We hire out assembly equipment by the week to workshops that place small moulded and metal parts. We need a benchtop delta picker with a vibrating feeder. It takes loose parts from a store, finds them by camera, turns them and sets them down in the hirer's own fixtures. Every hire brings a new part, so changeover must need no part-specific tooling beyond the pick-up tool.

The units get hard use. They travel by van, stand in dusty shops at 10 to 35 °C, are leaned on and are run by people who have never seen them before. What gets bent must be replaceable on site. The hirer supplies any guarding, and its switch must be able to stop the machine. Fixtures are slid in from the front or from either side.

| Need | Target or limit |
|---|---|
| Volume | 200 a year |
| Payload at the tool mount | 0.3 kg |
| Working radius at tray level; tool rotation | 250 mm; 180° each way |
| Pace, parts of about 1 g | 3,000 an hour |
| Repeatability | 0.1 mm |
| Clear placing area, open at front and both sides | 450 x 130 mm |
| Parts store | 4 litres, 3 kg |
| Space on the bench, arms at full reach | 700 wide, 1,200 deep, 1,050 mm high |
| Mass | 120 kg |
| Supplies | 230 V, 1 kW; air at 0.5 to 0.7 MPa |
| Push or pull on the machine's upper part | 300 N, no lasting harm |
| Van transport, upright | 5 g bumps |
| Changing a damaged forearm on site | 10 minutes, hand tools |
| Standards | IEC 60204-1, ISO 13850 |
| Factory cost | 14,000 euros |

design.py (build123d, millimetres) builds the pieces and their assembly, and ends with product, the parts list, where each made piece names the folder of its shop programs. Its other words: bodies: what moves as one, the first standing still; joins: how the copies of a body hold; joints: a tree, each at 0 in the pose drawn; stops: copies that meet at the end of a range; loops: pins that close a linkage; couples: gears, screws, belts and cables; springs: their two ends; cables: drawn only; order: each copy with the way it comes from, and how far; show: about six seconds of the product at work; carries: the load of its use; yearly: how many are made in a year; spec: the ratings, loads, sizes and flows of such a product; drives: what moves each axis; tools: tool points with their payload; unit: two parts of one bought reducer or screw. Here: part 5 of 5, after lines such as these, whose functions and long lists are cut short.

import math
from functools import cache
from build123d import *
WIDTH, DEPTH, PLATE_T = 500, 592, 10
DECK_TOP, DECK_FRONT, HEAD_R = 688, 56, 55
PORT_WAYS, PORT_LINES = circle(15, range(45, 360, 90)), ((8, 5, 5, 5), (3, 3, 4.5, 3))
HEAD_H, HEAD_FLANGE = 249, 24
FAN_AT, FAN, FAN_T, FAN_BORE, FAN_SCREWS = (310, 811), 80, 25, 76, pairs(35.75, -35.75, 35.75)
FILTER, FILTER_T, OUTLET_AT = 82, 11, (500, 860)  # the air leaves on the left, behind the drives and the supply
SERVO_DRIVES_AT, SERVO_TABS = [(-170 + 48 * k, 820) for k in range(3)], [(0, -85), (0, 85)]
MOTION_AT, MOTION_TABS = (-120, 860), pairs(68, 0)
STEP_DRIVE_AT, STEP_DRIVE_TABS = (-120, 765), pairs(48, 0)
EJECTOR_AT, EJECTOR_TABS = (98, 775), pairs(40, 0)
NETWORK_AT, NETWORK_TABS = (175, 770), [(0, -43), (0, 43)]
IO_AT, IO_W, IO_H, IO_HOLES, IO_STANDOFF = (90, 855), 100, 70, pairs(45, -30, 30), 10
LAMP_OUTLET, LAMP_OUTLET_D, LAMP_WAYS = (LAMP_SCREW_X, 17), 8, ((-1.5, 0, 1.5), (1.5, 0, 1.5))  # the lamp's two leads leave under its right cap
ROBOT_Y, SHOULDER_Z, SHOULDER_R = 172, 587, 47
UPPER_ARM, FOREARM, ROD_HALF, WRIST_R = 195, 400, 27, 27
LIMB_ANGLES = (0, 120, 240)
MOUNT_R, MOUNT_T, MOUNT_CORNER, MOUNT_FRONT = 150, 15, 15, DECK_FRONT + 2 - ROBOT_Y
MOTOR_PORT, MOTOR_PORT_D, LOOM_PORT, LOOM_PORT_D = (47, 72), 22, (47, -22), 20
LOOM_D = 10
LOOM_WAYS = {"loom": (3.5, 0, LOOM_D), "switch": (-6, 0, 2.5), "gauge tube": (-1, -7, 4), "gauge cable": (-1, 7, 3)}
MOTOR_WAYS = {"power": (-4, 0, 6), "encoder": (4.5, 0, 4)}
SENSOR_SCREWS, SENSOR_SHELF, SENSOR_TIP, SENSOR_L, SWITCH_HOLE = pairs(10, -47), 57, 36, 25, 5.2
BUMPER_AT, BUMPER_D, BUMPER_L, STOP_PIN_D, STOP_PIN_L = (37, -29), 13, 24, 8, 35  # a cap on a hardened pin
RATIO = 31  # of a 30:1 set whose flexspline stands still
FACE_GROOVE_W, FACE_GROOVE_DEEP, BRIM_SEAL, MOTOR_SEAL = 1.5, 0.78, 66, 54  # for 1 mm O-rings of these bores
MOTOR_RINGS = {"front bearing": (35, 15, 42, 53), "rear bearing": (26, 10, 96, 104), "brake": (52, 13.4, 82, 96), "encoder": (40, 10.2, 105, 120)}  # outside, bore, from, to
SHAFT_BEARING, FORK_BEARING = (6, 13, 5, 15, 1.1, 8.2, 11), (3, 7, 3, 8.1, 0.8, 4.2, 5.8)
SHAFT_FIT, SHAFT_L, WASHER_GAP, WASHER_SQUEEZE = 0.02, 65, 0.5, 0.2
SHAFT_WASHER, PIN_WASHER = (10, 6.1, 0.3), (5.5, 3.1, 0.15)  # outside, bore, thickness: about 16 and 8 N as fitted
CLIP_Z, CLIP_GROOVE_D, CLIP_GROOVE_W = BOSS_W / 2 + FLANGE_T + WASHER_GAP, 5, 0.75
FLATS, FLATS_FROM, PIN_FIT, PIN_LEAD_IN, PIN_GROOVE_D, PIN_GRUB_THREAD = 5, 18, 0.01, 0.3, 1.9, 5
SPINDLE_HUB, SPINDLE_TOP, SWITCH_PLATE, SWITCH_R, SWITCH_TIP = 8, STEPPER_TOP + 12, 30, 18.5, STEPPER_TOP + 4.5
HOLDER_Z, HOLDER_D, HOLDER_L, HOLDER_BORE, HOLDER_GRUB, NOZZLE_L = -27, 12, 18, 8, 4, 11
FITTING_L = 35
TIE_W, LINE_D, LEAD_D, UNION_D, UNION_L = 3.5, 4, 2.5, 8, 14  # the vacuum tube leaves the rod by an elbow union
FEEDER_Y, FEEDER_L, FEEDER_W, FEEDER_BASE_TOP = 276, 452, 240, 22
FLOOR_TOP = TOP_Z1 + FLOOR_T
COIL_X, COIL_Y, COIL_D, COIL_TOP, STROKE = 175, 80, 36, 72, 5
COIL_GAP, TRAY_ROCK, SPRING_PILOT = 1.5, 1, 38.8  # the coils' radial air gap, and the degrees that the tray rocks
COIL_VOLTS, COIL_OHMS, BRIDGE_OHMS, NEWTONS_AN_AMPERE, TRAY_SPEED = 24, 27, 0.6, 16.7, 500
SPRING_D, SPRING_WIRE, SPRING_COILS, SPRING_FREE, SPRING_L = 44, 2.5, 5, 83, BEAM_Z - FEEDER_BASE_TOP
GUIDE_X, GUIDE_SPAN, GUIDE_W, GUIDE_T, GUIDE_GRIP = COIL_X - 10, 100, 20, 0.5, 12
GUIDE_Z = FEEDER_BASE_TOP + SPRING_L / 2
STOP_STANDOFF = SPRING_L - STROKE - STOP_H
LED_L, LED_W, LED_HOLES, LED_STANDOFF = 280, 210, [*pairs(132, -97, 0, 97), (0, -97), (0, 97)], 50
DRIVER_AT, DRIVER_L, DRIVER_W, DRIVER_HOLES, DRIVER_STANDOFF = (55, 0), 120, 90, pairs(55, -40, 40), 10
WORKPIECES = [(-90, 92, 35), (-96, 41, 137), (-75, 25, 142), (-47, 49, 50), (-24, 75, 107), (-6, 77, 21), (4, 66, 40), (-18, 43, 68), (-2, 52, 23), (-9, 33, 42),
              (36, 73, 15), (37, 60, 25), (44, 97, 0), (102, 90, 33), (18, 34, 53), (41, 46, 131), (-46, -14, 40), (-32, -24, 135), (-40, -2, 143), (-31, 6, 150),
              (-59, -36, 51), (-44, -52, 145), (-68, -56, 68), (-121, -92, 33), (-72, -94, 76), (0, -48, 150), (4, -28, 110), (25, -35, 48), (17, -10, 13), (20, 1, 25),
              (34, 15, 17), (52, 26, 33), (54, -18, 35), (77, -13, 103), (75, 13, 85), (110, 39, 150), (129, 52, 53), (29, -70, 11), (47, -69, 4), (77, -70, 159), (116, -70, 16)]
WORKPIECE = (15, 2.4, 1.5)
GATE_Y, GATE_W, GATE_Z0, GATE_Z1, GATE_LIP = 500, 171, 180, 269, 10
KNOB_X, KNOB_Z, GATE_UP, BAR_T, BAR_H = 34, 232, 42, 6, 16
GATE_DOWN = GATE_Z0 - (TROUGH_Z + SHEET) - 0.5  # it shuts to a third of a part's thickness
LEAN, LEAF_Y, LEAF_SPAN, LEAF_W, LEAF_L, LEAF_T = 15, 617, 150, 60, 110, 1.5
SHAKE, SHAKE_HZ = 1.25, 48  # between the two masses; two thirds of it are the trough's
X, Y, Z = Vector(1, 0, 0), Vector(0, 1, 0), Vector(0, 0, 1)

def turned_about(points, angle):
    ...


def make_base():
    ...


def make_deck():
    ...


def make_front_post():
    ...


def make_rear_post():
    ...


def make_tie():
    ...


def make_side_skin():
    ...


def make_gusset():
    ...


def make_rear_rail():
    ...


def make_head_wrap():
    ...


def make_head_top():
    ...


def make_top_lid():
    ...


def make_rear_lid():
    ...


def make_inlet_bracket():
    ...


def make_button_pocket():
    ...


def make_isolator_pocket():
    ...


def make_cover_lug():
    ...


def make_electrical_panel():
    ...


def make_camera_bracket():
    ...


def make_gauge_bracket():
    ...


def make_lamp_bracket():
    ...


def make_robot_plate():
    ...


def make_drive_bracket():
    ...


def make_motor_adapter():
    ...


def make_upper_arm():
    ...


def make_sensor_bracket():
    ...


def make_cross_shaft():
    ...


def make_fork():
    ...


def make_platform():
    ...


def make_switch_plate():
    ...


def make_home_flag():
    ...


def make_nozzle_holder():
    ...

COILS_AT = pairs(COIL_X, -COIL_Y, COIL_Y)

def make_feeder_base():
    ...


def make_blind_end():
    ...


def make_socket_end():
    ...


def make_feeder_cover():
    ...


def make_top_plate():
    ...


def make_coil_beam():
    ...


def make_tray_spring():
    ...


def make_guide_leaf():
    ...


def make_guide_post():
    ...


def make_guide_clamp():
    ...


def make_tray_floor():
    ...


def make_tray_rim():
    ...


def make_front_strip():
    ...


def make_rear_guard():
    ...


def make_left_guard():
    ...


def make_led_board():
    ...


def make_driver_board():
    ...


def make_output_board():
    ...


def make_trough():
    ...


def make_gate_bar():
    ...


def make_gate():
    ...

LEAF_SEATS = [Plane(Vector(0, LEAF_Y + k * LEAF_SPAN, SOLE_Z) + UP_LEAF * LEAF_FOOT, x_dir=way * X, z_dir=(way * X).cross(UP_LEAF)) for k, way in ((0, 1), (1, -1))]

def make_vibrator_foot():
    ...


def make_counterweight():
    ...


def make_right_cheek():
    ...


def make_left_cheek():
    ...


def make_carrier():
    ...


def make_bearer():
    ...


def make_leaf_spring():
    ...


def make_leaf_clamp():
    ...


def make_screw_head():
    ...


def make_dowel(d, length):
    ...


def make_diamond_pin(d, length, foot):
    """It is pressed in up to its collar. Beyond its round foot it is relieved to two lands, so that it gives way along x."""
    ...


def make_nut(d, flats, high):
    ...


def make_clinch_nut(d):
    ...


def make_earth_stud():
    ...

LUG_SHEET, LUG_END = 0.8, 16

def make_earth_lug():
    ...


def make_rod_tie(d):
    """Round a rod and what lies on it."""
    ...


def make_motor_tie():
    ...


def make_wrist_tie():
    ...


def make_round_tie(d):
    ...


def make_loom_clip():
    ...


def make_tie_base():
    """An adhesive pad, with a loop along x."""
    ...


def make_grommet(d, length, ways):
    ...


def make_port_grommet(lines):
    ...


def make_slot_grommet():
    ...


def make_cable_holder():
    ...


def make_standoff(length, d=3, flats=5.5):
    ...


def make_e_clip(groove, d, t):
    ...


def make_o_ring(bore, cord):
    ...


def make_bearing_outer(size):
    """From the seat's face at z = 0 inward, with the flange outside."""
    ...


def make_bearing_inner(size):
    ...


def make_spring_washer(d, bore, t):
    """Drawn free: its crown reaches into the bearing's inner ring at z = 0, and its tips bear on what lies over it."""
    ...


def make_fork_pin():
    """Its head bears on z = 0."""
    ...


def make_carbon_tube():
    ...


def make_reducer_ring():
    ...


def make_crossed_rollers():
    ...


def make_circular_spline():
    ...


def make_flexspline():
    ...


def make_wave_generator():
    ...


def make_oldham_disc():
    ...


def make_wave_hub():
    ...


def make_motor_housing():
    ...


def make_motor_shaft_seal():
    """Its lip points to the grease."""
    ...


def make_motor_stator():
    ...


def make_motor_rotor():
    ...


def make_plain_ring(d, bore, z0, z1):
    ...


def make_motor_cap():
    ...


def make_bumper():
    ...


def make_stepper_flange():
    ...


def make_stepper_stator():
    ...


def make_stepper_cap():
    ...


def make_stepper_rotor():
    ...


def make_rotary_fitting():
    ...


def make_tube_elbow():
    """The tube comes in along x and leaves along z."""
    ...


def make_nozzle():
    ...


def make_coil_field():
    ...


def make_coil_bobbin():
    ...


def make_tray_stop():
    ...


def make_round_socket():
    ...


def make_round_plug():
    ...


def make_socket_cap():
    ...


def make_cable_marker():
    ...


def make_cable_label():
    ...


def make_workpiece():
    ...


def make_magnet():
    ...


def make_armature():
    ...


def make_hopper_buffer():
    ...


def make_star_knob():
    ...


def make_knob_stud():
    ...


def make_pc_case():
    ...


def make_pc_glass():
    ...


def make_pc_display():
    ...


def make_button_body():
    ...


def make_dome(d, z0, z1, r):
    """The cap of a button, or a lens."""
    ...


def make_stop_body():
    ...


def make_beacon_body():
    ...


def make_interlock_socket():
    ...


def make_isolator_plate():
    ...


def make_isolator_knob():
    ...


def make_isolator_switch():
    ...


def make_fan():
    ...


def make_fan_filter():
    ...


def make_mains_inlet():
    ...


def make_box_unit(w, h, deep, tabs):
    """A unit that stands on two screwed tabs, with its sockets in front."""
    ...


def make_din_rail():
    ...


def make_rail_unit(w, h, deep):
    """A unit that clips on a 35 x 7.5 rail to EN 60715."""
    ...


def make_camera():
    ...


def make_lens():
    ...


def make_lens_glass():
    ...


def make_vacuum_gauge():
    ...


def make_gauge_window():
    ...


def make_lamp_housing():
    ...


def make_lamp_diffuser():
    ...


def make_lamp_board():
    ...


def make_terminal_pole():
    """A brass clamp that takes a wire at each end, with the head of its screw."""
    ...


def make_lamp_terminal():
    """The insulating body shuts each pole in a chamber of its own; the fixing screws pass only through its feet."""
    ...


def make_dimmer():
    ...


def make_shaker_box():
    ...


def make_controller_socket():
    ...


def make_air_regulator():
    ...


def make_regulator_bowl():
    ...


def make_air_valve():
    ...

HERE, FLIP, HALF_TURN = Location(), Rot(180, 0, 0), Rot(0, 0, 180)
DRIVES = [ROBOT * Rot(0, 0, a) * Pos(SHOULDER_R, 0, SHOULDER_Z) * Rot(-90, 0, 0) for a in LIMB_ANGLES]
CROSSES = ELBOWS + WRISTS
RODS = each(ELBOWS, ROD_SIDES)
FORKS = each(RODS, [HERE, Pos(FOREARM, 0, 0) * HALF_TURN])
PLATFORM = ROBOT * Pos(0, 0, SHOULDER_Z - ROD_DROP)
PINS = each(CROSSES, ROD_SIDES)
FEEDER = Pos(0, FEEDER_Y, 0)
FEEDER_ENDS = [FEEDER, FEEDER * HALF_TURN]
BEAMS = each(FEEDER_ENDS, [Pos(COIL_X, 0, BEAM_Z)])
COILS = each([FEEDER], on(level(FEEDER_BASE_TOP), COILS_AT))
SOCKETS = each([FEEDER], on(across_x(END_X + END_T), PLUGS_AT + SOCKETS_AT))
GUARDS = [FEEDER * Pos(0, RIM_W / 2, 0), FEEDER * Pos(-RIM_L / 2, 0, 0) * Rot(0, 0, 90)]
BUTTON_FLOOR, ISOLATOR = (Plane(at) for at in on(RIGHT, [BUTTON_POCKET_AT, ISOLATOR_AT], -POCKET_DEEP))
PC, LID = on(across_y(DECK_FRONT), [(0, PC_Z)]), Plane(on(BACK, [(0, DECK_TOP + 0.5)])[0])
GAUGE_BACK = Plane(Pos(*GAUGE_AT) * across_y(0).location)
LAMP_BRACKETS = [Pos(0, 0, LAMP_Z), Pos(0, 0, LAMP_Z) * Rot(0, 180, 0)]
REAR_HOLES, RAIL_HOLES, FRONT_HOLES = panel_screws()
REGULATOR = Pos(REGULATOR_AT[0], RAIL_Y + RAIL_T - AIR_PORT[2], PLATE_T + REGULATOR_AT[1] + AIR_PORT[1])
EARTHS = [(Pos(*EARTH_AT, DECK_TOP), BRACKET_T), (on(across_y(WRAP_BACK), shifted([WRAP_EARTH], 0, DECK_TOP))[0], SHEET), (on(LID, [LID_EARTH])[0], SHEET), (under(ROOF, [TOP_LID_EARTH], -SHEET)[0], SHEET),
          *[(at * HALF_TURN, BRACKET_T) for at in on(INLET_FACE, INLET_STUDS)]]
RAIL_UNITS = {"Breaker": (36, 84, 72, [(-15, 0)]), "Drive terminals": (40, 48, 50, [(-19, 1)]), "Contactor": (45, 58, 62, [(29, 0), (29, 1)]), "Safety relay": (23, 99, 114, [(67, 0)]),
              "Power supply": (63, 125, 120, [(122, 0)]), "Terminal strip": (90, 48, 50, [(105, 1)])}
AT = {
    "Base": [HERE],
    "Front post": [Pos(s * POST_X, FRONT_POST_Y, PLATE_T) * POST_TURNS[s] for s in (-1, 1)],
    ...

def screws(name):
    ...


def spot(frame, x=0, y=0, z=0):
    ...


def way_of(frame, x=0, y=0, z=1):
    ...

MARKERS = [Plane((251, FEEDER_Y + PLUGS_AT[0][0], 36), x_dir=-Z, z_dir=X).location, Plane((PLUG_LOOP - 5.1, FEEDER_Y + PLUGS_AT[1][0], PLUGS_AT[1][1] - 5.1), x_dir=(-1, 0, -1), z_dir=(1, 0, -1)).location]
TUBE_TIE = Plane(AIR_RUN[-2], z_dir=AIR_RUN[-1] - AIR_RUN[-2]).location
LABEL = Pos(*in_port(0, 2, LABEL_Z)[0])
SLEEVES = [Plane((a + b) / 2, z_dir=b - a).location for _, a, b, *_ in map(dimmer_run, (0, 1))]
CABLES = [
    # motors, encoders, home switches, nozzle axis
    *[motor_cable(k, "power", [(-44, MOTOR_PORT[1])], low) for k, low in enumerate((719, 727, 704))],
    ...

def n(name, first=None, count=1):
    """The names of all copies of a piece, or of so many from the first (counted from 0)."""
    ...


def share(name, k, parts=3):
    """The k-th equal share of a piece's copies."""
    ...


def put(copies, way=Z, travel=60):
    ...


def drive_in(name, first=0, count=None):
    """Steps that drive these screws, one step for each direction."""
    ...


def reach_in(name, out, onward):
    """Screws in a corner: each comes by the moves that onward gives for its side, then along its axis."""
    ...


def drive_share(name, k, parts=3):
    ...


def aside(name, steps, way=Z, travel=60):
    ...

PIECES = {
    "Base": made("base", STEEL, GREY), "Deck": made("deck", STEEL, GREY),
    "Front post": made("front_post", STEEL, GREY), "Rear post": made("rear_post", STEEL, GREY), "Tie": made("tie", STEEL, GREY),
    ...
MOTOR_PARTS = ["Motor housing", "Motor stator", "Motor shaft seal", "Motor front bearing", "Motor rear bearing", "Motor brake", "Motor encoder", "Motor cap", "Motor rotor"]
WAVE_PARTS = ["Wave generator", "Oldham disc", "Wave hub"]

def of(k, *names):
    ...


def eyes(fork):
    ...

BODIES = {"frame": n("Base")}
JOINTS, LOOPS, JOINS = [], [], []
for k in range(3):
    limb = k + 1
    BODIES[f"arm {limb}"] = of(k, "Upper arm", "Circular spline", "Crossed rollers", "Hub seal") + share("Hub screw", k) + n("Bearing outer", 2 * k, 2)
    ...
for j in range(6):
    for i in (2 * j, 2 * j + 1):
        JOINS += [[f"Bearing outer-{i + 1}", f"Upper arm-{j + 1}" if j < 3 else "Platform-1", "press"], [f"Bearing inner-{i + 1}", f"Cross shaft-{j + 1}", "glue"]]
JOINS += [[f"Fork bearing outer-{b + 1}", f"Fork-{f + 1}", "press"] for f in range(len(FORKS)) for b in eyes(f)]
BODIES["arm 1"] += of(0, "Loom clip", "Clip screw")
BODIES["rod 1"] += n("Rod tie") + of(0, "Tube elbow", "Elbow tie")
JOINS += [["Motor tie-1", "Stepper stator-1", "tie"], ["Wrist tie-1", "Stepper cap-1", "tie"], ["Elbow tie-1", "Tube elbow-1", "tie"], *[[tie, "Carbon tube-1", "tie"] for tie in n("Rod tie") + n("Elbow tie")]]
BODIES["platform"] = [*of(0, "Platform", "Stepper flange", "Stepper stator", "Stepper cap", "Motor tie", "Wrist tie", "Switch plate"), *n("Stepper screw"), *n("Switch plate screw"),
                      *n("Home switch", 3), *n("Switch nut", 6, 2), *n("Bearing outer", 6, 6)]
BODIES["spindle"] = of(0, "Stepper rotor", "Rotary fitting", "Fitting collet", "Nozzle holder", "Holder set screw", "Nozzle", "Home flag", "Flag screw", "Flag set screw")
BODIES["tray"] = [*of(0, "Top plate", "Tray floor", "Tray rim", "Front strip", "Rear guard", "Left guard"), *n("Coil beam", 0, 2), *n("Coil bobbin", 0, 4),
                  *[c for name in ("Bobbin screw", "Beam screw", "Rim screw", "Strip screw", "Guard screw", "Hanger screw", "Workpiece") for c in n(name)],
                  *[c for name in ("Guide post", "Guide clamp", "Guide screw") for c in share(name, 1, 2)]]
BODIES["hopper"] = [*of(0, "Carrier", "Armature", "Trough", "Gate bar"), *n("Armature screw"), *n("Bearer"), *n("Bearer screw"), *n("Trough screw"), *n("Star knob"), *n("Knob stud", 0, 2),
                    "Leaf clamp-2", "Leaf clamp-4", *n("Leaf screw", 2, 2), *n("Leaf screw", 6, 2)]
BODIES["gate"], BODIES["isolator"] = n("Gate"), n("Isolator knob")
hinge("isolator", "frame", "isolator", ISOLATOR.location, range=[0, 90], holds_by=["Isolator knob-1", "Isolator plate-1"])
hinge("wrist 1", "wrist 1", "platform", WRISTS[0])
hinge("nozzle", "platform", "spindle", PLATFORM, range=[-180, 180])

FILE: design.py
JOINTS += [
    {"name": "hopper", "type": "slide", "on": "frame", "moves": "hopper", "at": spot(AT["Leaf spring"][0], 0, LEAF_L / 2, LEAF_T / 2), "axis": LEAF_SEATS[0].z_dir, "range": [-SHAKE, SHAKE]},
    # The tray stands on its springs between its guide leaves, and each coil is driven by itself: together they toss the parts, and front against rear they rock the tray and walk the parts across it.
    {"name": "tray", "type": "turn-slide", "on": "frame", "moves": "tray", "at": spot(FEEDER, z=GUIDE_Z), "axis": Z, "about": X, "range": {"slide": [-STROKE, STROKE], "turn": [-TRAY_ROCK, TRAY_ROCK]}},
    {"name": "gate", "type": "slide", "on": "hopper", "moves": "gate", "at": (0, GATE_Y, KNOB_Z), "axis": Z, "range": [-GATE_DOWN, GATE_UP], "holds_by": ["Knob stud-1", "Gate-1"]},
]

# MIG welds on the frame, TIG on the head cover and the trough
JOINS += [[post, plate, "weld"] for post in n("Front post") + n("Rear post") for plate in ("Base-1", "Deck-1")]
for s in (0, 1):
    posts = of(s, "Front post", "Rear post")
    JOINS += [[piece, post, "weld"] for piece in of(s, "Tie", "Side skin") for post in posts]
    JOINS += [[f"Gusset-{s + 1}", "Base-1", "weld"], [f"Gusset-{s + 3}", "Deck-1", "weld"], [f"Gusset-{s + 1}", posts[0], "weld"], [f"Gusset-{s + 3}", posts[0], "weld"]]
    JOINS += [[rail, posts[1], "weld"] for rail in n("Rear rail")]
JOINS += [[piece, "Head wrap-1", "weld"] for piece in of(0, "Head top", "Button pocket", "Isolator pocket") + n("Cover lug")]
JOINS += [["Gate bar-1", "Trough-1", "weld"]]
JOINS += [["PC glass-1", "PC case-1", "glue"], ["PC display-1", "PC case-1", "glue"], ["Lamp diffuser-1", "Lamp housing-1", "glue"]]
JOINS += [[nut, "Head wrap-1", "press"] for nut in n("Clinch nut")] + [[nut, "Head top-1", "press"] for nut in n("Top nut")]
JOINS += [[pin, "Robot plate-1", "press"] for pin in of(0, "Plate dowel", "Plate diamond pin")] + [[pin, "Camera bracket-1", "press"] for pin in of(0, "Camera dowel", "Camera diamond pin")]
JOINS += [[nut, "Electrical panel-1", "press"] for nut in n("Panel nut") + n("Standoff nut")]
JOINS += [[grommet, wall, "press"] for name, wall in (("Loom", "Robot plate-1"), ("Motor", "Robot plate-1"), ("Deck", "Deck-1"), ("Lead", "Deck-1"), ("Slot", "Electrical panel-1")) for grommet in n(f"{name} grommet")]
JOINS += [["Tie base-1", "Deck-1", "glue"]]
JOINS += [[stud, sheet, "press"] for stud, sheet in zip(n("Earth stud"), of(0, "Electrical panel", "Head wrap", "Rear lid", "Top lid", "Inlet bracket", "Inlet bracket"))]
JOINS += [[unit, f"DIN rail-{rail + 1}", "clamp"] for name, (*_, copies) in RAIL_UNITS.items() for unit, (_, rail) in zip(n(name), copies)]
JOINS += [[piece, "Tray floor-1", "rests"] for piece in n("Workpiece")]


def fit_cross_shaft(j):
    axis, across = way_of(CROSSES[j]), way_of(CROSSES[j], -1, 0, 0)
    return [*[put(of(2 * j + i, "Bearing outer", "Bearing inner"), axis * way, 8) for i, way in enumerate((-1, 1))],
            put(of(j, "Cross shaft"), axis, SHAFT_L),
            *[put(of(2 * j + i, "Shaft washer"), axis * way, 22) for i, way in enumerate((-1, 1))],
            put(n("E-clip", 2 * j, 2), across, 12)]


def build_drive(k):
    axis, up = way_of(DRIVES[k]), Z
    motor = [put(of(k, *MOTOR_PARTS) + share("Motor cap screw", k)), put(of(k, *WAVE_PARTS), -axis, 25), *drive_share("Wave set screw", k)]
    adapter = [put(of(k, "Motor adapter")), {"put": of(k, "Adapter seal"), "from": -axis, "travel": 10}]
    arm = [put(of(k, "Upper arm")), *fit_cross_shaft(k)]
    switch = [put(of(k, "Sensor bracket")), put(of(k, "Home switch"), up, 30), put(n("Switch nut", 2 * k), up, 12), put(n("Switch nut", 2 * k + 1), -up, 25)]
    return [put(of(k, "Drive bracket")), put(share("Bracket dowel", k) + of(k, "Tie pin"), up, 15), put(of(k, "Stop pin"), -axis, 20), put(of(k, "Brim seal"), -axis, 12),
            put(of(k, "Reducer ring", "Crossed rollers", "Circular spline", "Flexspline"), -axis, 30),
            *aside(f"adapter {k + 1}", adapter, axis, 20), *drive_share("Reducer screw", k),
            put(of(k, "Motor seal"), axis, 10), *aside(f"motor {k + 1}", motor, axis, 45), *drive_share("Motor screw", k),
            put(of(k, "Hub seal"), -axis, 10), *aside(f"arm {k + 1}", arm, -axis, 25), *drive_share("Hub screw", k),
            put(of(k, "Bumper"), -axis, 35), *aside(f"home switch {k + 1}", switch, -axis, 30), *drive_share("Sensor screw", k)]


def fit_fork_pin(pin):
    """The pin slips in by hand with its washer on it, and is clipped; a set screw in the shaft's end locks it."""
    out = way_of(AT["Fork pin"][pin])
    return [{"group": f"pin {pin + 1}", "steps": [put(of(pin, "Fork pin")), put(of(pin, "Pin washer"), -out, 20)]}, {"put": [f"@pin {pin + 1}"], "path": [out * 18, -Z * 50]},
            put(of(pin, "Pin clip"), way_of(PINS[pin], -1, 0, 0), 6), *drive_in("Pin set screw", pin, 1)]


def build_rod(r):
    """The bearings are pressed in from outside on the bench, with an anvil in the slot. Two pins of the gluing jig hold the forks parallel and at length. The rod slides over the shafts' ends."""
    steps, along = [put(of(r, "Carbon tube"))], way_of(RODS[r], 1, 0, 0)
    for f, way in ((2 * r, -1), (2 * r + 1, 1)):
        bearings = [put(of(b, "Fork bearing outer", "Fork bearing inner"), way_of(AT["Fork bearing"][b]), 6) for b in eyes(f)]
        steps += aside(f"fork {f + 1}", [put(of(f, "Fork")), *bearings], along * way, 15)
    off_shafts = way_of(RODS[r]) * (2 * (r % 2) - 1)
    group, fit = aside(f"rod {r + 1}", steps, off_shafts, 12)
    if r == 2:  # the rearmost rod comes from the right, under the lamp's terminal
        fit = {"put": fit["put"], "path": [off_shafts * 12, -Z * 40, X * 400]}
    return [group, fit, *fit_fork_pin(r), *fit_fork_pin(r + 6)]


def build_guide(k):
    """A leaf is clamped to its two posts on the bench, in a jig that sets their span."""
    return aside(f"guide {k + 1}", [put(of(k, "Guide post")), put(of(k, "Guide leaf")), put(of(k, "Guide clamp")), *drive_share("Guide screw", k, 4),
                                    put(of(k + 2, "Guide post")), put(of(k + 2, "Guide clamp"), -Z), *drive_share("Guide screw", k + 2, 4)])


def fit_earth(k):
    way = way_of(AT["Earth stud"][k])
    return [put(of(k, "Earth stud"), -way, 15), *[put(of(k, name), way, 15) for name in ("Toothed washer", "Earth lug", "Earth nut")]]


def screw_earth(k):
    return [put(of(len(EARTHS) + k, "Toothed washer"), Z, 10), put(of(len(EARTHS) + k, "Earth lug"), Z, 10), *drive_in("Earth screw", k, 1)]


FRAME_STEPS = [put(n("Base")), put(n("Front post") + n("Rear post")), put(n("Tie", 0), -X), put(n("Tie", 1), X), put(n("Rear rail"), Y), put(n("Deck")),
               put(n("Side skin", 0), -X), put(n("Side skin", 1), X), put(n("Gusset"), -Y)]
PLATFORM_STEPS = [put(n("Platform")), *[s for j in (3, 4, 5) for s in fit_cross_shaft(j)], put(of(0, "Stepper flange", "Stepper stator", "Stepper cap", "Stepper rotor")), *drive_in("Stepper screw"),
                  *aside("nozzle switch", [put(n("Switch plate")), put(n("Home switch", 3), Z, 30), put(n("Switch nut", 7), Z, 12), put(n("Switch nut", 6), -Z, 25)], Z, 30), *drive_in("Switch plate screw"),
                  put(n("Home flag"), Z, 10), *drive_in("Flag screw"), *drive_in("Flag set screw"),
                  put(of(0, "Rotary fitting", "Fitting collet"), Z, 10), put(n("Nozzle holder"), -Z, 15), *drive_in("Holder set screw"), put(n("Nozzle"), -Z, 10)]
ROBOT_STEPS = [put(n("Robot plate")), put(of(0, "Plate dowel", "Plate diamond pin") + n("Loom grommet") + n("Motor grommet"), Z, 20),
               *[s for k in range(3) for s in (*aside(f"drive {k + 1}", build_drive(k), -Z, 140), *drive_share("Bracket screw", k))]]
FEEDER_STEPS = [
    put(n("Feeder base")), put(n("Coil field", 0, 4) + n("Coil bobbin", 0, 4)), *drive_in("Field screw"), put(n("Tray spring", 0, 4), Z, 90),
    *build_guide(0), *build_guide(1), *drive_in("Post screw"), put(n("Stop standoff"), Z, 10), put(n("Tray stop"), Z, 10),
    put(n("Driver standoff") + n("LED standoff"), Z, 10), put(n("Driver board")), *drive_in("Driver board screw"), put(n("LED board")), *drive_in("LED board screw"),
    put(n("Coil beam", 0, 2)), *drive_in("Bobbin screw"), *drive_in("Hanger screw"), put(of(0, "Socket end", "Blind end")), *drive_in("Foot screw"),
    put(n("Round socket", 0, 4), X, 15), put(n("Socket cap", 0, 2), X, 15), put(n("Feeder cover", 0), -Y), put(n("Feeder cover", 1), Y), *drive_in("Feeder cover screw"),
    put(n("Top plate")), *drive_in("Beam screw"), put(n("Tray floor")), put(n("Tray rim")), *drive_in("Rim screw"),
    put(n("Front strip"), -Y), *drive_in("Strip screw"), put(n("Rear guard"), Y), put(n("Left guard")), *drive_in("Guard screw")]
VIBRATOR_STEPS = [
    put(n("Vibrator foot")), *screw_earth(1), put(n("Magnet")), *drive_in("Magnet screw"),
    *aside("carrier", [put(n("Carrier")), put(n("Armature"), -Z), *drive_in("Armature screw"), put(n("Bearer")), *drive_in("Bearer screw")]),
    *[s for k, seat in enumerate(LEAF_SEATS) for s in (put(n("Leaf spring", k), seat.z_dir, 15), put(share("Leaf clamp", k, 2), seat.z_dir, 15), *drive_share("Leaf screw", k, 2))],
    put(n("Left cheek"), -X), put(n("Right cheek"), X), *drive_in("Cheek screw"), put(n("Counterweight"), Y), *drive_in("Weight screw")]
FRONT_NUTS = len(REAR_HOLES + RAIL_HOLES)
PANEL_STEPS = [
    put(n("Electrical panel")), put(n("Slot grommet"), -Y, 10), put(n("Panel nut", 0, FRONT_NUTS), -Y, 10), put(n("Panel nut")[FRONT_NUTS:] + n("Standoff nut"), Y, 10), *fit_earth(0),
    put(n("Servo drive") + n("DIN rail"), Y), *drive_in("Drive screw"), *drive_in("Rail screw"),
    *[put(n(name), X, 220) for name in RAIL_UNITS], put(of(0, "Motion controller", "Stepper drive", "Vacuum ejector", "Network switch"), -Y), *drive_in("Unit screw"),
    put(n("Output standoff"), -Y, 10), put(n("Output board"), -Y), *drive_in("Output board screw")]
CAMERA_STEPS = [put(n("Camera bracket")), put(of(0, "Camera dowel", "Camera diamond pin"), -Z, 12), put(n("Camera"), -X), *drive_in("Camera screw"), put(of(0, "Lens", "Lens glass"), -Z, 10)]
INLET_STEPS = [put(n("Inlet bracket")), *fit_earth(4), *fit_earth(5), put(n("Mains inlet"), Y), *drive_in("Inlet screw"), put(n("Inlet nut"), -Y, 10)]
COVER_STEPS = [
    put(n("Head wrap")), put(of(0, "Button pocket", "Isolator pocket"), -X), put(n("Cover lug"), -Z), *aside("roof", [put(n("Head top")), put(n("Top nut"), -Z, 10)]), put(n("Clinch nut"), -Y, 10), *fit_earth(1),
    put(of(0, "PC case", "PC glass", "PC display"), -Y), *drive_in("PC screw"),
    put(of(0, "Stop body", "Stop head"), X), put(n("Button body", 0, 4) + of(0, "Green button", "Yellow button", "Red button", "Silver button"), X), put(n("Button nut"), -X, 40),
    put(of(0, "Beacon body", "Beacon lens"), X), put(n("Beacon nut"), -X, 40), put(of(0, "Isolator plate", "Isolator knob"), X), put(n("Isolator switch"), -X, 35),
    put(n("Interlock socket"), X), put(n("Interlock nut"), -X, 35),
    put(of(0, "Fan filter", "Filter mat"), X), put(n("Fan"), -X), *drive_in("Fan screw"), put(of(1, "Fan filter", "Filter mat"), -X), *drive_in("Filter screw")]
ORDER = [
    *FRAME_STEPS, put(of(0, "Deck grommet", "Lead grommet"), Z, 15), put(n("Cable holder", 0, 2), X, 20), put(n("Cable holder", 2, 2), -X, 20), *drive_in("Cable holder screw"), *screw_earth(0),
    put(n("Lamp bracket", 0), -X, 20), put(n("Lamp bracket", 1), X, 20), *reach_in("Lamp foot screw", 60, lambda side: [-Y * DEPTH]), put(of(0, "Lamp housing", "Lamp diffuser", "Lamp board", "Lamp grommet"), -Z), *drive_in("Lamp screw"),
    put(n("Lamp terminal") + n("Terminal pole"), -Y, 20), *drive_in("Terminal screw"),
    put(n("Lamp dimmer") + n("Dimmer lid screw"), -X), *drive_in("Dimmer screw"), put(n("Hopper controller") + n("Controller socket"), Y), *drive_in("Controller screw"), *screw_earth(2),
    *aside("air", [put(of(0, "Air regulator", "Regulator bowl")), put(n("Air inlet"), Y, 15)], Y), *drive_in("Regulator screw"),
    *aside("gauge", [put(n("Gauge bracket")), put(of(0, "Vacuum gauge", "Gauge window"), -Y, 20), *drive_in("Gauge screw")], -Z), *drive_in("Gauge foot screw"),
    *aside("feeder", FEEDER_STEPS), *reach_in("Feeder screw", 100, lambda side: [X * side * 80]), put(n("Round plug", 0, 2), X, 15), put(n("Cable marker", 0, 2), X, 20),
    put(n("Hopper buffer"), Z, 15), *aside("vibrator", VIBRATOR_STEPS), *drive_in("Mount screw"),
    *aside("trough", [put(n("Trough")), put(n("Gate bar")), put(n("Gate"), Z, 90), put(n("Star knob") + n("Knob stud", 0, 2), -Y, 15)]), *drive_in("Trough screw"),
    *aside("robot", ROBOT_STEPS, -Z, 30), *drive_in("Plate screw"), put(n("Tie base"), -Z, 15), *aside("camera", CAMERA_STEPS), *drive_in("Camera foot screw"),
    *aside("platform", PLATFORM_STEPS, -Z, 30), *[s for r in range(6) for s in build_rod(r)],
    *aside("panel", PANEL_STEPS), *drive_in("Panel screw"), *aside("inlet", INLET_STEPS, Y), *drive_in("Inlet foot screw"),
    *aside("cover", COVER_STEPS, Z, 260), *drive_in("Cover screw", 0, 2), *reach_in("Cover screw", 130, lambda side: [X * side * -90, Y * 150])[2:],
    *aside("lid", [put(n("Rear lid")), *fit_earth(2)], Y), *drive_in("Lid screw"),
    *aside("top lid", [put(n("Top lid")), *fit_earth(3)]), *drive_in("Top lid screw"),
    put(n("Loom clip"), -Y, 20), *drive_in("Clip screw"), put(n("Tube elbow"), -Y, 20),
    {"put": [tie for name in ("Motor", "Wrist", "Rod", "Elbow", "Loom", "Tube") for tie in n(f"{name} tie")], "in_place": "tied"}, put(n("Cable label") + n("Wire sleeve", 0, 2), -Y, 20), put(n("Workpiece"), Z, 10),
]


# The controller keeps the nozzle within 250 of the robot's axis, where the forks swing 40 degrees at most, and clear of feeder and frame.
def reach(x, y, z):
    """The three shoulder angles that bring the nozzle's tip to a point."""
    angles = {}
    for k, a in enumerate(LIMB_ANGLES):
        (u, s), = turned_about([(x, y - ROBOT_Y)], -a)
        u, drop = u + WRIST_R - SHOULDER_R, SHOULDER_Z - (z - TIP_Z)
        far = math.hypot(u, drop)
        angles[f"shoulder {k + 1}"] = round(math.degrees(math.atan2(drop, u) - math.acos((far**2 + s**2 + UPPER_ARM**2 - FOREARM**2) / (2 * UPPER_ARM * far))), 1)
    return angles


def tray_force(speed):
    """What the four coils give on their rail, less the voltage that they make at this speed."""
    return math.floor(len(COILS_AT) * NEWTONS_AN_AMPERE * (COIL_VOLTS - NEWTONS_AN_AMPERE * speed / 1000) / (COIL_OHMS + BRIDGE_OHMS))


TIP_Z = HOLDER_Z - HOLDER_L - NOZZLE_L
PICKS, PLACES = [WORKPIECES[13], WORKPIECES[22]], [(100, 70), (-100, 70)]
SHOW = [{"move": {"tray.slide": swing * (STROKE - 1), "hopper": swing * SHAKE}, "seconds": 0.12} for swing in (1, -1, 1, -1, 0)]
SHOW += [{"move": {"tray.turn": swing * TRAY_ROCK}, "seconds": 0.1} for swing in (1, -1, 1, -1, 0)]
for (x, y, turn), place in zip(PICKS, PLACES):
    SHOW += [{"move": {**reach(x, FEEDER_Y + y, 175), "nozzle": turn}, "seconds": 0.6}, {"move": reach(x, FEEDER_Y + y, FLOOR_TOP + WORKPIECE[2] + 0.5), "seconds": 0.3}, {"move": reach(x, FEEDER_Y + y, 175), "seconds": 0.3},
             {"move": {**reach(*place, 175), "nozzle": -150}, "seconds": 0.6}, {"move": reach(*place, 90), "seconds": 0.4}, {"move": reach(*place, 175), "seconds": 0.3}]
SHOW += [{"move": {**{f"shoulder {k}": 0 for k in (1, 2, 3)}, "nozzle": 0}, "seconds": 0.5}]

product = {
    "name": "Delta picker with vibrating feeder",
    "yearly": 200,
    "pieces": PIECES,
    "bodies": BODIES,
    "joins": JOINS,
    "joints": JOINTS,
    "loops": LOOPS,
    "couples": [{"follows": f"rotor {k}", "drive": f"shoulder {k}", "ratio": RATIO, "between": [f"Wave generator-{k}", f"Circular spline-{k}"], "unit": True} for k in (1, 2, 3)],
    "stops": [{"joint": "tray.slide", "at": -STROKE, "between": ["Coil beam-1", "Tray stop-2"]}, {"joint": "tray.slide", "at": STROKE, "between": ["Coil bobbin-1", "Coil field-1"]},
              *[{"joint": "gate", "at": z, "between": ["Gate-1", "Knob stud-1"]} for z in (-GATE_DOWN, GATE_UP)]],
    "springs": [*[{"copy": f"Tray spring-{k + 1}", "from": ["frame", spot(at)], "to": ["tray", spot(at, z=SPRING_L)]} for k, at in enumerate(COILS)],
                *[{"copy": f"Guide leaf-{k + 1}", "from": ["frame", spot(at, y=GUIDE_SPAN / 2)], "to": ["tray", spot(at, y=-GUIDE_SPAN / 2)]} for k, at in enumerate(AT["Guide leaf"])],
                *[{"copy": f"Leaf spring-{k + 1}", "from": ["frame", spot(at, y=10)], "to": ["hopper", spot(at, y=LEAF_L - 10)]} for k, at in enumerate(AT["Leaf spring"])]],
    # The shoulders are rated by their reducers, and the drives limit the motors' peak to that. At top speed a motor runs at 3620 rpm, and gives 155 W for the rated torque.
    # The tray's coils draw 0.87 A each at their peak; shorted by their bridges, they brake it before the camera looks.
    "drives": [*[{"joint": f"shoulder {k}", "by": [f"Motor stator-{k}", f"Motor rotor-{k}"], "rated": 8.8, "peak": 16, "speed": 700, "brake": True} for k in (1, 2, 3)],
               {"joint": "nozzle", "by": ["Stepper stator-1", "Stepper rotor-1"], "rated": 0.06, "peak": 0.09, "speed": 1800},
               {"joint": "tray.slide", "with": "tray.turn", "by": ["Coil field-1", "Coil bobbin-1"], "rated": tray_force(TRAY_SPEED), "peak": tray_force(0), "speed": TRAY_SPEED},
               {"joint": "tray.turn", "with": "tray.slide", "by": ["Coil field-3", "Coil bobbin-3"], "rated": tray_force(TRAY_SPEED) * COIL_Y / 1000, "peak": tray_force(0) * COIL_Y / 1000, "speed": 350},
               {"joint": "hopper", "by": ["Magnet-1", "Armature-1"], "rated": 60, "peak": 90, "speed": round(math.tau * SHAKE_HZ * SHAKE)}],
    # The payload is the robot's, at the holder; this small nozzle holds 0.12 N, which is enough for parts of 1 g at full speed.
    "tools": [{"on": "Nozzle-1", "at": spot(PLATFORM, z=TIP_Z), "payload_kg": 0.3}],
    "cables": CABLES,
    "order": ORDER,
    "show": SHOW,
    "carries": [{"on": ["Tray floor-1"], "newtons": 10}, {"on": ["Trough-1"], "newtons": 30}],
    "spec": {"size": [None, None, DECK_TOP + HEAD_H], "grams": 90000, "volts": 230, "watts": 1000,
             "flows": [{"of": "air", "bar": 0.8, "in": spot(PLATFORM, z=TIP_Z + 1), "out": spot(PLATFORM, z=SPINDLE_TOP + FITTING_L - 1), "bore": 1.4}]},  # the vacuum, through the spindle
}

if __name__ == "__main__":
    assembly = Compound(children=[
        *[at * make_base() for at in AT["Base"]],  # Base
        *[at * make_front_post() for at in AT["Front post"]],  # Front post
        *[at * make_rear_post() for at in AT["Rear post"]],  # Rear post
        *[at * make_tie() for at in AT["Tie"]],  # Tie
        *[at * make_side_skin() for at in AT["Side skin"]],  # Side skin
        *[at * make_gusset() for at in AT["Gusset"]],  # Gusset
        *[at * make_rear_rail() for at in AT["Rear rail"]],  # Rear rail
        *[at * make_deck() for at in AT["Deck"]],  # Deck
        *[at * make_head_wrap() for at in AT["Head wrap"]],  # Head wrap
        *[at * make_head_top() for at in AT["Head top"]],  # Head top
        *[at * make_top_lid() for at in AT["Top lid"]],  # Top lid
        *[at * make_clinch_nut(4) for at in AT["Top nut"]],  # Top nut
        *[at * make_button_pocket() for at in AT["Button pocket"]],  # Button pocket
        *[at * make_isolator_pocket() for at in AT["Isolator pocket"]],  # Isolator pocket
        *[at * make_cover_lug() for at in AT["Cover lug"]],  # Cover lug
        *[at * make_rear_lid() for at in AT["Rear lid"]],  # Rear lid
        *[at * make_inlet_bracket() for at in AT["Inlet bracket"]],  # Inlet bracket
        *[at * make_mains_inlet() for at in AT["Mains inlet"]],  # Mains inlet
        *[at * make_earth_stud() for at in AT["Earth stud"]],  # Earth stud
        *[at * make_earth_lug() for at in AT["Earth lug"]],  # Earth lug
        *[at * make_plain_ring(8, 4.3, 0, LUG_SHEET) for at in AT["Toothed washer"]],  # Toothed washer
        *[at * make_nut(4, 7, 3.2) for at in AT["Earth nut"]],  # Earth nut
        *[at * make_clinch_nut(4) for at in AT["Clinch nut"]],  # Clinch nut
        *[at * make_clinch_nut(4) for at in AT["Panel nut"]],  # Panel nut
        *[at * make_clinch_nut(3) for at in AT["Standoff nut"]],  # Standoff nut
        *[at * make_nut(3, 5.5, 2.4) for at in AT["Inlet nut"]],  # Inlet nut
        *[at * make_pc_case() for at in PC],  # PC case
        *[at * make_pc_glass() for at in PC],  # PC glass
        *[at * make_pc_display() for at in PC],  # PC display
        *[at * make_stop_body() for at in AT["Stop"]],  # Stop body
        *[at * make_dome(22, 12, 18, 4) for at in AT["Stop"]],  # Stop head
        AT["Button"][0] * make_dome(15, 7, 11, 1.5),  # Green button-1
        AT["Button"][1] * make_dome(15, 7, 11, 1.5),  # Yellow button-1
        AT["Button"][2] * make_dome(15, 7, 11, 1.5),  # Red button-1
        AT["Button"][3] * make_dome(15, 7, 11, 1.5),  # Silver button-1
        *[at * make_button_body() for at in AT["Button"]],  # Button body
        *[at * make_nut(16, 19, 3) for at in AT["Button nut"]],  # Button nut
        *[at * make_beacon_body() for at in AT["Beacon"]],  # Beacon body
        *[at * make_dome(29, 22, 35, 11) for at in AT["Beacon"]],  # Beacon lens
        *[at * make_nut(22, 26, 3) for at in AT["Beacon nut"]],  # Beacon nut
        *[at * make_interlock_socket() for at in AT["Interlock socket"]],  # Interlock socket
        *[at * make_nut(16, 19, 3) for at in AT["Interlock nut"]],  # Interlock nut
        ISOLATOR.location * make_isolator_plate(),  # Isolator plate-1
        ISOLATOR.location * make_isolator_knob(),  # Isolator knob-1
        ISOLATOR.location * make_isolator_switch(),  # Isolator switch-1
        *[at * make_fan() for at in AT["Fan"]],  # Fan
        *[at * make_fan_filter() for at in AT["Fan filter"]],  # Fan filter
        *[at * make_plain_ring(FAN_BORE, 0, FILTER_T - 6, FILTER_T - 2) for at in AT["Fan filter"]],  # Filter mat
        HERE * make_electrical_panel(),  # Electrical panel-1
        *[at * make_box_unit(40, 156, 135, tuple(SERVO_TABS)) for at in AT["Servo drive"]],  # Servo drive
        *[at * make_din_rail() for at in AT["DIN rail"]],  # DIN rail
        *[at * make_rail_unit(*RAIL_UNITS["Breaker"][:3]) for at in AT["Breaker"]],  # Breaker
        *[at * make_rail_unit(*RAIL_UNITS["Contactor"][:3]) for at in AT["Contactor"]],  # Contactor
        *[at * make_rail_unit(*RAIL_UNITS["Safety relay"][:3]) for at in AT["Safety relay"]],  # Safety relay
        *[at * make_rail_unit(*RAIL_UNITS["Power supply"][:3]) for at in AT["Power supply"]],  # Power supply
        *[at * make_rail_unit(*RAIL_UNITS["Terminal strip"][:3]) for at in AT["Terminal strip"]],  # Terminal strip
        *[at * make_rail_unit(*RAIL_UNITS["Drive terminals"][:3]) for at in AT["Drive terminals"]],  # Drive terminals
        *[at * make_box_unit(30, 70, 75, tuple(NETWORK_TABS)) for at in AT["Network switch"]],  # Network switch
        *[at * make_box_unit(124, 90, 35, tuple(MOTION_TABS)) for at in AT["Motion controller"]],  # Motion controller
        *[at * make_box_unit(84, 56, 21, tuple(STEP_DRIVE_TABS)) for at in AT["Stepper drive"]],  # Stepper drive
        *[at * make_box_unit(68, 32, 45, tuple(EJECTOR_TABS)) for at in AT["Vacuum ejector"]],  # Vacuum ejector
        *[at * make_output_board() for at in AT["Output board"]],  # Output board
        *[at * make_standoff(IO_STANDOFF) for at in AT["Output standoff"]],  # Output standoff
        HERE * make_camera_bracket(),  # Camera bracket-1
        *[at * make_dowel(4, 16) for at in AT["Camera dowel"]],  # Camera dowel
        *[at * make_diamond_pin(4, 16, 9) for at in AT["Camera diamond pin"]],  # Camera diamond pin
        *[at * make_camera() for at in AT["Camera"]],  # Camera
        *[at * make_lens() for at in AT["Lens"]],  # Lens
        *[at * make_lens_glass() for at in AT["Lens"]],  # Lens glass
        *[at * make_gauge_bracket() for at in AT["Gauge bracket"]],  # Gauge bracket
        GAUGE_BACK.location * make_vacuum_gauge(),  # Vacuum gauge-1
        GAUGE_BACK.location * make_gauge_window(),  # Gauge window-1
        *[at * make_lamp_bracket() for at in LAMP_BRACKETS],  # Lamp bracket
        *[at * make_lamp_housing() for at in AT["Lamp"]],  # Lamp housing
        *[at * make_lamp_diffuser() for at in AT["Lamp"]],  # Lamp diffuser
        *[at * make_lamp_terminal() for at in AT["Lamp terminal"]],  # Lamp terminal

        *[at * make_terminal_pole() for at in AT["Terminal pole"]],  # Terminal pole
        *[at * make_lamp_board() for at in AT["Lamp"]],  # Lamp board
        *[at * make_grommet(LAMP_OUTLET_D, 5, LAMP_WAYS) for at in AT["Lamp grommet"]],  # Lamp grommet
        *[at * make_plain_ring(3, 1.5, -6, 6) for at in SLEEVES],  # Wire sleeve
        *[at * make_tie_base() for at in AT["Tie base"]],  # Tie base
        *[at * make_dimmer() for at in AT["Lamp dimmer"]],  # Lamp dimmer
        *[at * make_screw_head() for at in AT["Dimmer lid screw"]],  # Dimmer lid screw
        *[at * make_shaker_box() for at in AT["Hopper controller"]],  # Hopper controller
        *[at * make_controller_socket() for at in AT["Controller socket"]],  # Controller socket
        REGULATOR * make_air_regulator(),  # Air regulator-1
        REGULATOR * make_regulator_bowl(),  # Regulator bowl-1
        *[at * make_air_valve() for at in AT["Air inlet"]],  # Air inlet
        TUBE_TIE * make_round_tie(8),  # Tube tie-1
        LABEL * make_cable_label(),  # Cable label-1
        *[at * make_robot_plate() for at in AT["Robot plate"]],  # Robot plate
        *[at * make_grommet(LOOM_PORT_D, MOUNT_T, tuple(LOOM_WAYS.values())) for at in AT["Loom grommet"]],  # Loom grommet
        *[at * make_grommet(MOTOR_PORT_D, MOUNT_T, tuple(MOTOR_WAYS.values())) for at in AT["Motor grommet"]],  # Motor grommet
        *[at * make_port_grommet(PORT_LINES[0]) for at in AT["Deck grommet"]],  # Deck grommet
        *[at * make_port_grommet(PORT_LINES[1]) for at in AT["Lead grommet"]],  # Lead grommet
        HERE * make_slot_grommet(),  # Slot grommet-1
        *[at * make_cable_holder() for at in AT["Cable holder"]],  # Cable holder
        *[at * make_dowel(6, 20) for at in AT["Plate dowel"]],  # Plate dowel
        *[at * make_diamond_pin(6, 20, 12) for at in AT["Plate diamond pin"]],  # Plate diamond pin
        *[at * make_dowel(4, 16) for at in AT["Bracket dowel"]],  # Bracket dowel
        *[at * make_dowel(4, 28) for at in AT["Tie pin"]],  # Tie pin
        *[at * make_drive_bracket() for at in DRIVES],  # Drive bracket
        *[at * make_motor_adapter() for at in DRIVES],  # Motor adapter
        *[at * make_reducer_ring() for at in DRIVES],  # Reducer ring
        *[at * make_crossed_rollers() for at in DRIVES],  # Crossed rollers
        *[at * make_circular_spline() for at in DRIVES],  # Circular spline
        *[at * make_flexspline() for at in DRIVES],  # Flexspline
        *[at * make_wave_generator() for at in DRIVES],  # Wave generator
        *[at * make_oldham_disc() for at in DRIVES],  # Oldham disc
        *[at * make_wave_hub() for at in DRIVES],  # Wave hub
        *[at * make_motor_housing() for at in DRIVES],  # Motor housing
        *[at * make_motor_stator() for at in DRIVES],  # Motor stator
        *[at * make_motor_rotor() for at in DRIVES],  # Motor rotor
        *[at * make_motor_cap() for at in DRIVES],  # Motor cap
        *[at * make_screw_head() for at in AT["Motor cap screw"]],  # Motor cap screw
        *[at * make_upper_arm() for at in DRIVES],  # Upper arm
        *[at * make_sensor_bracket() for at in DRIVES],  # Sensor bracket
        *[at * make_plain_ring(*MOTOR_RINGS["front bearing"]) for at in DRIVES],  # Motor front bearing
        *[at * make_plain_ring(*MOTOR_RINGS["rear bearing"]) for at in DRIVES],  # Motor rear bearing
        *[at * make_plain_ring(*MOTOR_RINGS["brake"]) for at in DRIVES],  # Motor brake
        *[at * make_plain_ring(*MOTOR_RINGS["encoder"]) for at in DRIVES],  # Motor encoder
        *[at * make_motor_shaft_seal() for at in DRIVES],  # Motor shaft seal
        *[at * make_o_ring(59.3, 1.5) for at in AT["Adapter seal"]],  # Adapter seal
        *[at * make_o_ring(45, 1) for at in AT["Hub seal"]],  # Hub seal
        *[at * make_o_ring(BRIM_SEAL, 1) for at in AT["Brim seal"]],  # Brim seal
        *[at * make_o_ring(MOTOR_SEAL, 1) for at in AT["Motor seal"]],  # Motor seal
        *[at * make_dowel(STOP_PIN_D, STOP_PIN_L) for at in AT["Stop pin"]],  # Stop pin
        *[at * make_bumper() for at in AT["Bumper"]],  # Bumper
        *[at * make_plain_ring(5, 0, 0, SENSOR_L) for at in AT["Home switch"]],  # Home switch
        *[at * make_nut(5, 8, 2.5) for at in AT["Switch nut"]],  # Switch nut
        *[at * make_cross_shaft() for at in CROSSES],  # Cross shaft
        *[at * make_bearing_outer(SHAFT_BEARING) for at in AT["Bearing"]],  # Bearing outer
        *[at * make_bearing_inner(SHAFT_BEARING) for at in AT["Bearing"]],  # Bearing inner
        *[at * make_spring_washer(*SHAFT_WASHER) for at in AT["Shaft washer"]],  # Shaft washer
        *[at * make_e_clip(CLIP_GROOVE_D, 11, 0.7) for at in AT["E-clip"]],  # E-clip
        *[at * make_fork_pin() for at in AT["Fork pin"]],  # Fork pin
        *[at * make_spring_washer(*PIN_WASHER) for at in AT["Pin washer"]],  # Pin washer
        *[at * make_e_clip(PIN_GROOVE_D, 4.5, 0.5) for at in AT["Pin clip"]],  # Pin clip
        *[at * make_fork() for at in FORKS],  # Fork
        *[at * make_bearing_outer(FORK_BEARING) for at in AT["Fork bearing"]],  # Fork bearing outer
        *[at * make_bearing_inner(FORK_BEARING) for at in AT["Fork bearing"]],  # Fork bearing inner
        *[at * make_carbon_tube() for at in AT["Carbon tube"]],  # Carbon tube
        *[at * make_motor_tie() for at in AT["Motor tie"]],  # Motor tie
        *[at * make_wrist_tie() for at in AT["Wrist tie"]],  # Wrist tie
        *[at * make_rod_tie(LOOM_D) for at in AT["Rod tie"]],  # Rod tie
        *[at * make_rod_tie(UNION_D) for at in AT["Elbow tie"]],  # Elbow tie
        *[at * make_round_tie(LOOM_D) for at in AT["Loom tie"]],  # Loom tie
        *[at * make_tube_elbow() for at in AT["Tube elbow"]],  # Tube elbow
        *[at * make_loom_clip() for at in AT["Loom clip"]],  # Loom clip
        PLATFORM * make_platform(),  # Platform-1
        PLATFORM * make_stepper_flange(),  # Stepper flange-1
        PLATFORM * make_stepper_stator(),  # Stepper stator-1
        PLATFORM * make_stepper_cap(),  # Stepper cap-1
        PLATFORM * make_stepper_rotor(),  # Stepper rotor-1
        *[at * make_switch_plate() for at in AT["Switch plate"]],  # Switch plate
        *[at * make_home_flag() for at in AT["Home flag"]],  # Home flag
        *[at * make_rotary_fitting() for at in AT["Rotary fitting"]],  # Rotary fitting
        *[at * make_plain_ring(11, 4, FITTING_L, FITTING_L + 5) for at in AT["Rotary fitting"]],  # Fitting collet
        *[at * make_nozzle_holder() for at in AT["Nozzle holder"]],  # Nozzle holder
        *[at * make_nozzle() for at in AT["Nozzle"]],  # Nozzle
        FEEDER * make_feeder_base(),  # Feeder base-1
        FEEDER_ENDS[0] * make_socket_end(),  # Socket end-1
        FEEDER_ENDS[1] * make_blind_end(),  # Blind end-1
        *[at * make_feeder_cover() for at in AT["Feeder cover"]],  # Feeder cover
        FEEDER * make_top_plate(),  # Top plate-1
        *[at * make_coil_beam() for at in BEAMS],  # Coil beam
        *[at * make_coil_field() for at in COILS],  # Coil field
        *[at * make_coil_bobbin() for at in COILS],  # Coil bobbin
        *[at * make_tray_spring() for at in COILS],  # Tray spring
        *[at * make_guide_leaf() for at in AT["Guide leaf"]],  # Guide leaf
        *[at * make_guide_post() for at in AT["Guide post"]],  # Guide post
        *[at * make_guide_clamp() for at in AT["Guide clamp"]],  # Guide clamp
        *[at * make_standoff(STOP_STANDOFF, 4, 7) for at in AT["Stop standoff"]],  # Stop standoff
        *[at * make_tray_stop() for at in AT["Tray stop"]],  # Tray stop
        *[at * make_tray_floor() for at in AT["Tray floor"]],  # Tray floor
        *[at * make_tray_rim() for at in AT["Tray rim"]],  # Tray rim
        *[at * make_front_strip() for at in AT["Front strip"]],  # Front strip
        *[at * make_led_board() for at in AT["LED board"]],  # LED board
        *[at * make_driver_board() for at in AT["Driver board"]],  # Driver board
        GUARDS[0] * make_rear_guard(),  # Rear guard-1
        GUARDS[1] * make_left_guard(),  # Left guard-1
        *[at * make_standoff(LED_STANDOFF) for at in AT["LED standoff"]],  # LED standoff
        *[at * make_standoff(DRIVER_STANDOFF) for at in AT["Driver standoff"]],  # Driver standoff
        *[at * make_round_socket() for at in SOCKETS],  # Round socket
        *[at * make_round_plug() for at in SOCKETS[:2]],  # Round plug
        *[at * make_socket_cap() for at in SOCKETS[2:]],  # Socket cap
        *[at * make_cable_marker() for at in MARKERS],  # Cable marker
        *[at * make_workpiece() for at in AT["Workpiece"]],  # Workpiece
        HERE * make_counterweight(),  # Counterweight-1
        HERE * make_vibrator_foot(),  # Vibrator foot-1
        HERE * make_left_cheek(),  # Left cheek-1
        HERE * make_right_cheek(),  # Right cheek-1
        *[at * make_hopper_buffer() for at in AT["Hopper buffer"]],  # Hopper buffer
        HERE * make_magnet(),  # Magnet-1
        HERE * make_armature(),  # Armature-1
        HERE * make_carrier(),  # Carrier-1
        *[at * make_bearer() for at in AT["Bearer"]],  # Bearer
        HERE * make_trough(),  # Trough-1
        *[at * make_leaf_spring() for at in AT["Leaf spring"]],  # Leaf spring
        *[at * make_leaf_clamp() for at in AT["Leaf clamp"]],  # Leaf clamp
        *[at * make_gate_bar() for at in AT["Gate bar"]],  # Gate bar
        *[at * make_gate() for at in AT["Gate"]],  # Gate
        *[at * make_star_knob() for at in AT["Star knob"]],  # Star knob
        *[at * make_knob_stud() for at in AT["Star knob"]],  # Knob stud
        *screws("Cover screw"),  # Cover screw
        *screws("Lid screw"),  # Lid screw
        *screws("Top lid screw"),  # Top lid screw
        *screws("Inlet screw"),  # Inlet screw
        *screws("Inlet foot screw"),  # Inlet foot screw
        *screws("PC screw"),  # PC screw
        *screws("Fan screw"),  # Fan screw
        *screws("Filter screw"),  # Filter screw
        *screws("Panel screw"),  # Panel screw
        *screws("Earth screw"),  # Earth screw
        *screws("Drive screw"),  # Drive screw
        *screws("Rail screw"),  # Rail screw
        *screws("Unit screw"),  # Unit screw
        *screws("Output board screw"),  # Output board screw
        *screws("Camera foot screw"),  # Camera foot screw
        *screws("Camera screw"),  # Camera screw
        *screws("Gauge screw"),  # Gauge screw
        *screws("Gauge foot screw"),  # Gauge foot screw
        *screws("Lamp foot screw"),  # Lamp foot screw
        *screws("Lamp screw"),  # Lamp screw
        *screws("Terminal screw"),  # Terminal screw
        *screws("Dimmer screw"),  # Dimmer screw
        *screws("Cable holder screw"),  # Cable holder screw
        *screws("Controller screw"),  # Controller screw
        *screws("Regulator screw"),  # Regulator screw
        *screws("Plate screw"),  # Plate screw
        *screws("Bracket screw"),  # Bracket screw
        *screws("Reducer screw"),  # Reducer screw
        *screws("Motor screw"),  # Motor screw
        *screws("Wave set screw"),  # Wave set screw
        *screws("Hub screw"),  # Hub screw
        *screws("Sensor screw"),  # Sensor screw
        *screws("Clip screw"),  # Clip screw
        *screws("Stepper screw"),  # Stepper screw
        *screws("Pin set screw"),  # Pin set screw
        *screws("Switch plate screw"),  # Switch plate screw
        *screws("Flag screw"),  # Flag screw
        *screws("Flag set screw"),  # Flag set screw
        *screws("Holder set screw"),  # Holder set screw
        *screws("Feeder screw"),  # Feeder screw
        *screws("Foot screw"),  # Foot screw
        *screws("Feeder cover screw"),  # Feeder cover screw
        *screws("Field screw"),  # Field screw
        *screws("Bobbin screw"),  # Bobbin screw
        *screws("Guide screw"),  # Guide screw
        *screws("Post screw"),  # Post screw
        *screws("Hanger screw"),  # Hanger screw
        *screws("Beam screw"),  # Beam screw
        *screws("Rim screw"),  # Rim screw
        *screws("Strip screw"),  # Strip screw
        *screws("Guard screw"),  # Guard screw
        *screws("LED board screw"),  # LED board screw
        *screws("Driver board screw"),  # Driver board screw
        *screws("Mount screw"),  # Mount screw
        *screws("Cheek screw"),  # Cheek screw
        *screws("Weight screw"),  # Weight screw
        *screws("Magnet screw"),  # Magnet screw
        *screws("Armature screw"),  # Armature screw
        *screws("Bearer screw"),  # Bearer screw
        *screws("Leaf screw"),  # Leaf screw
        *screws("Trough screw"),  # Trough screw
    ])
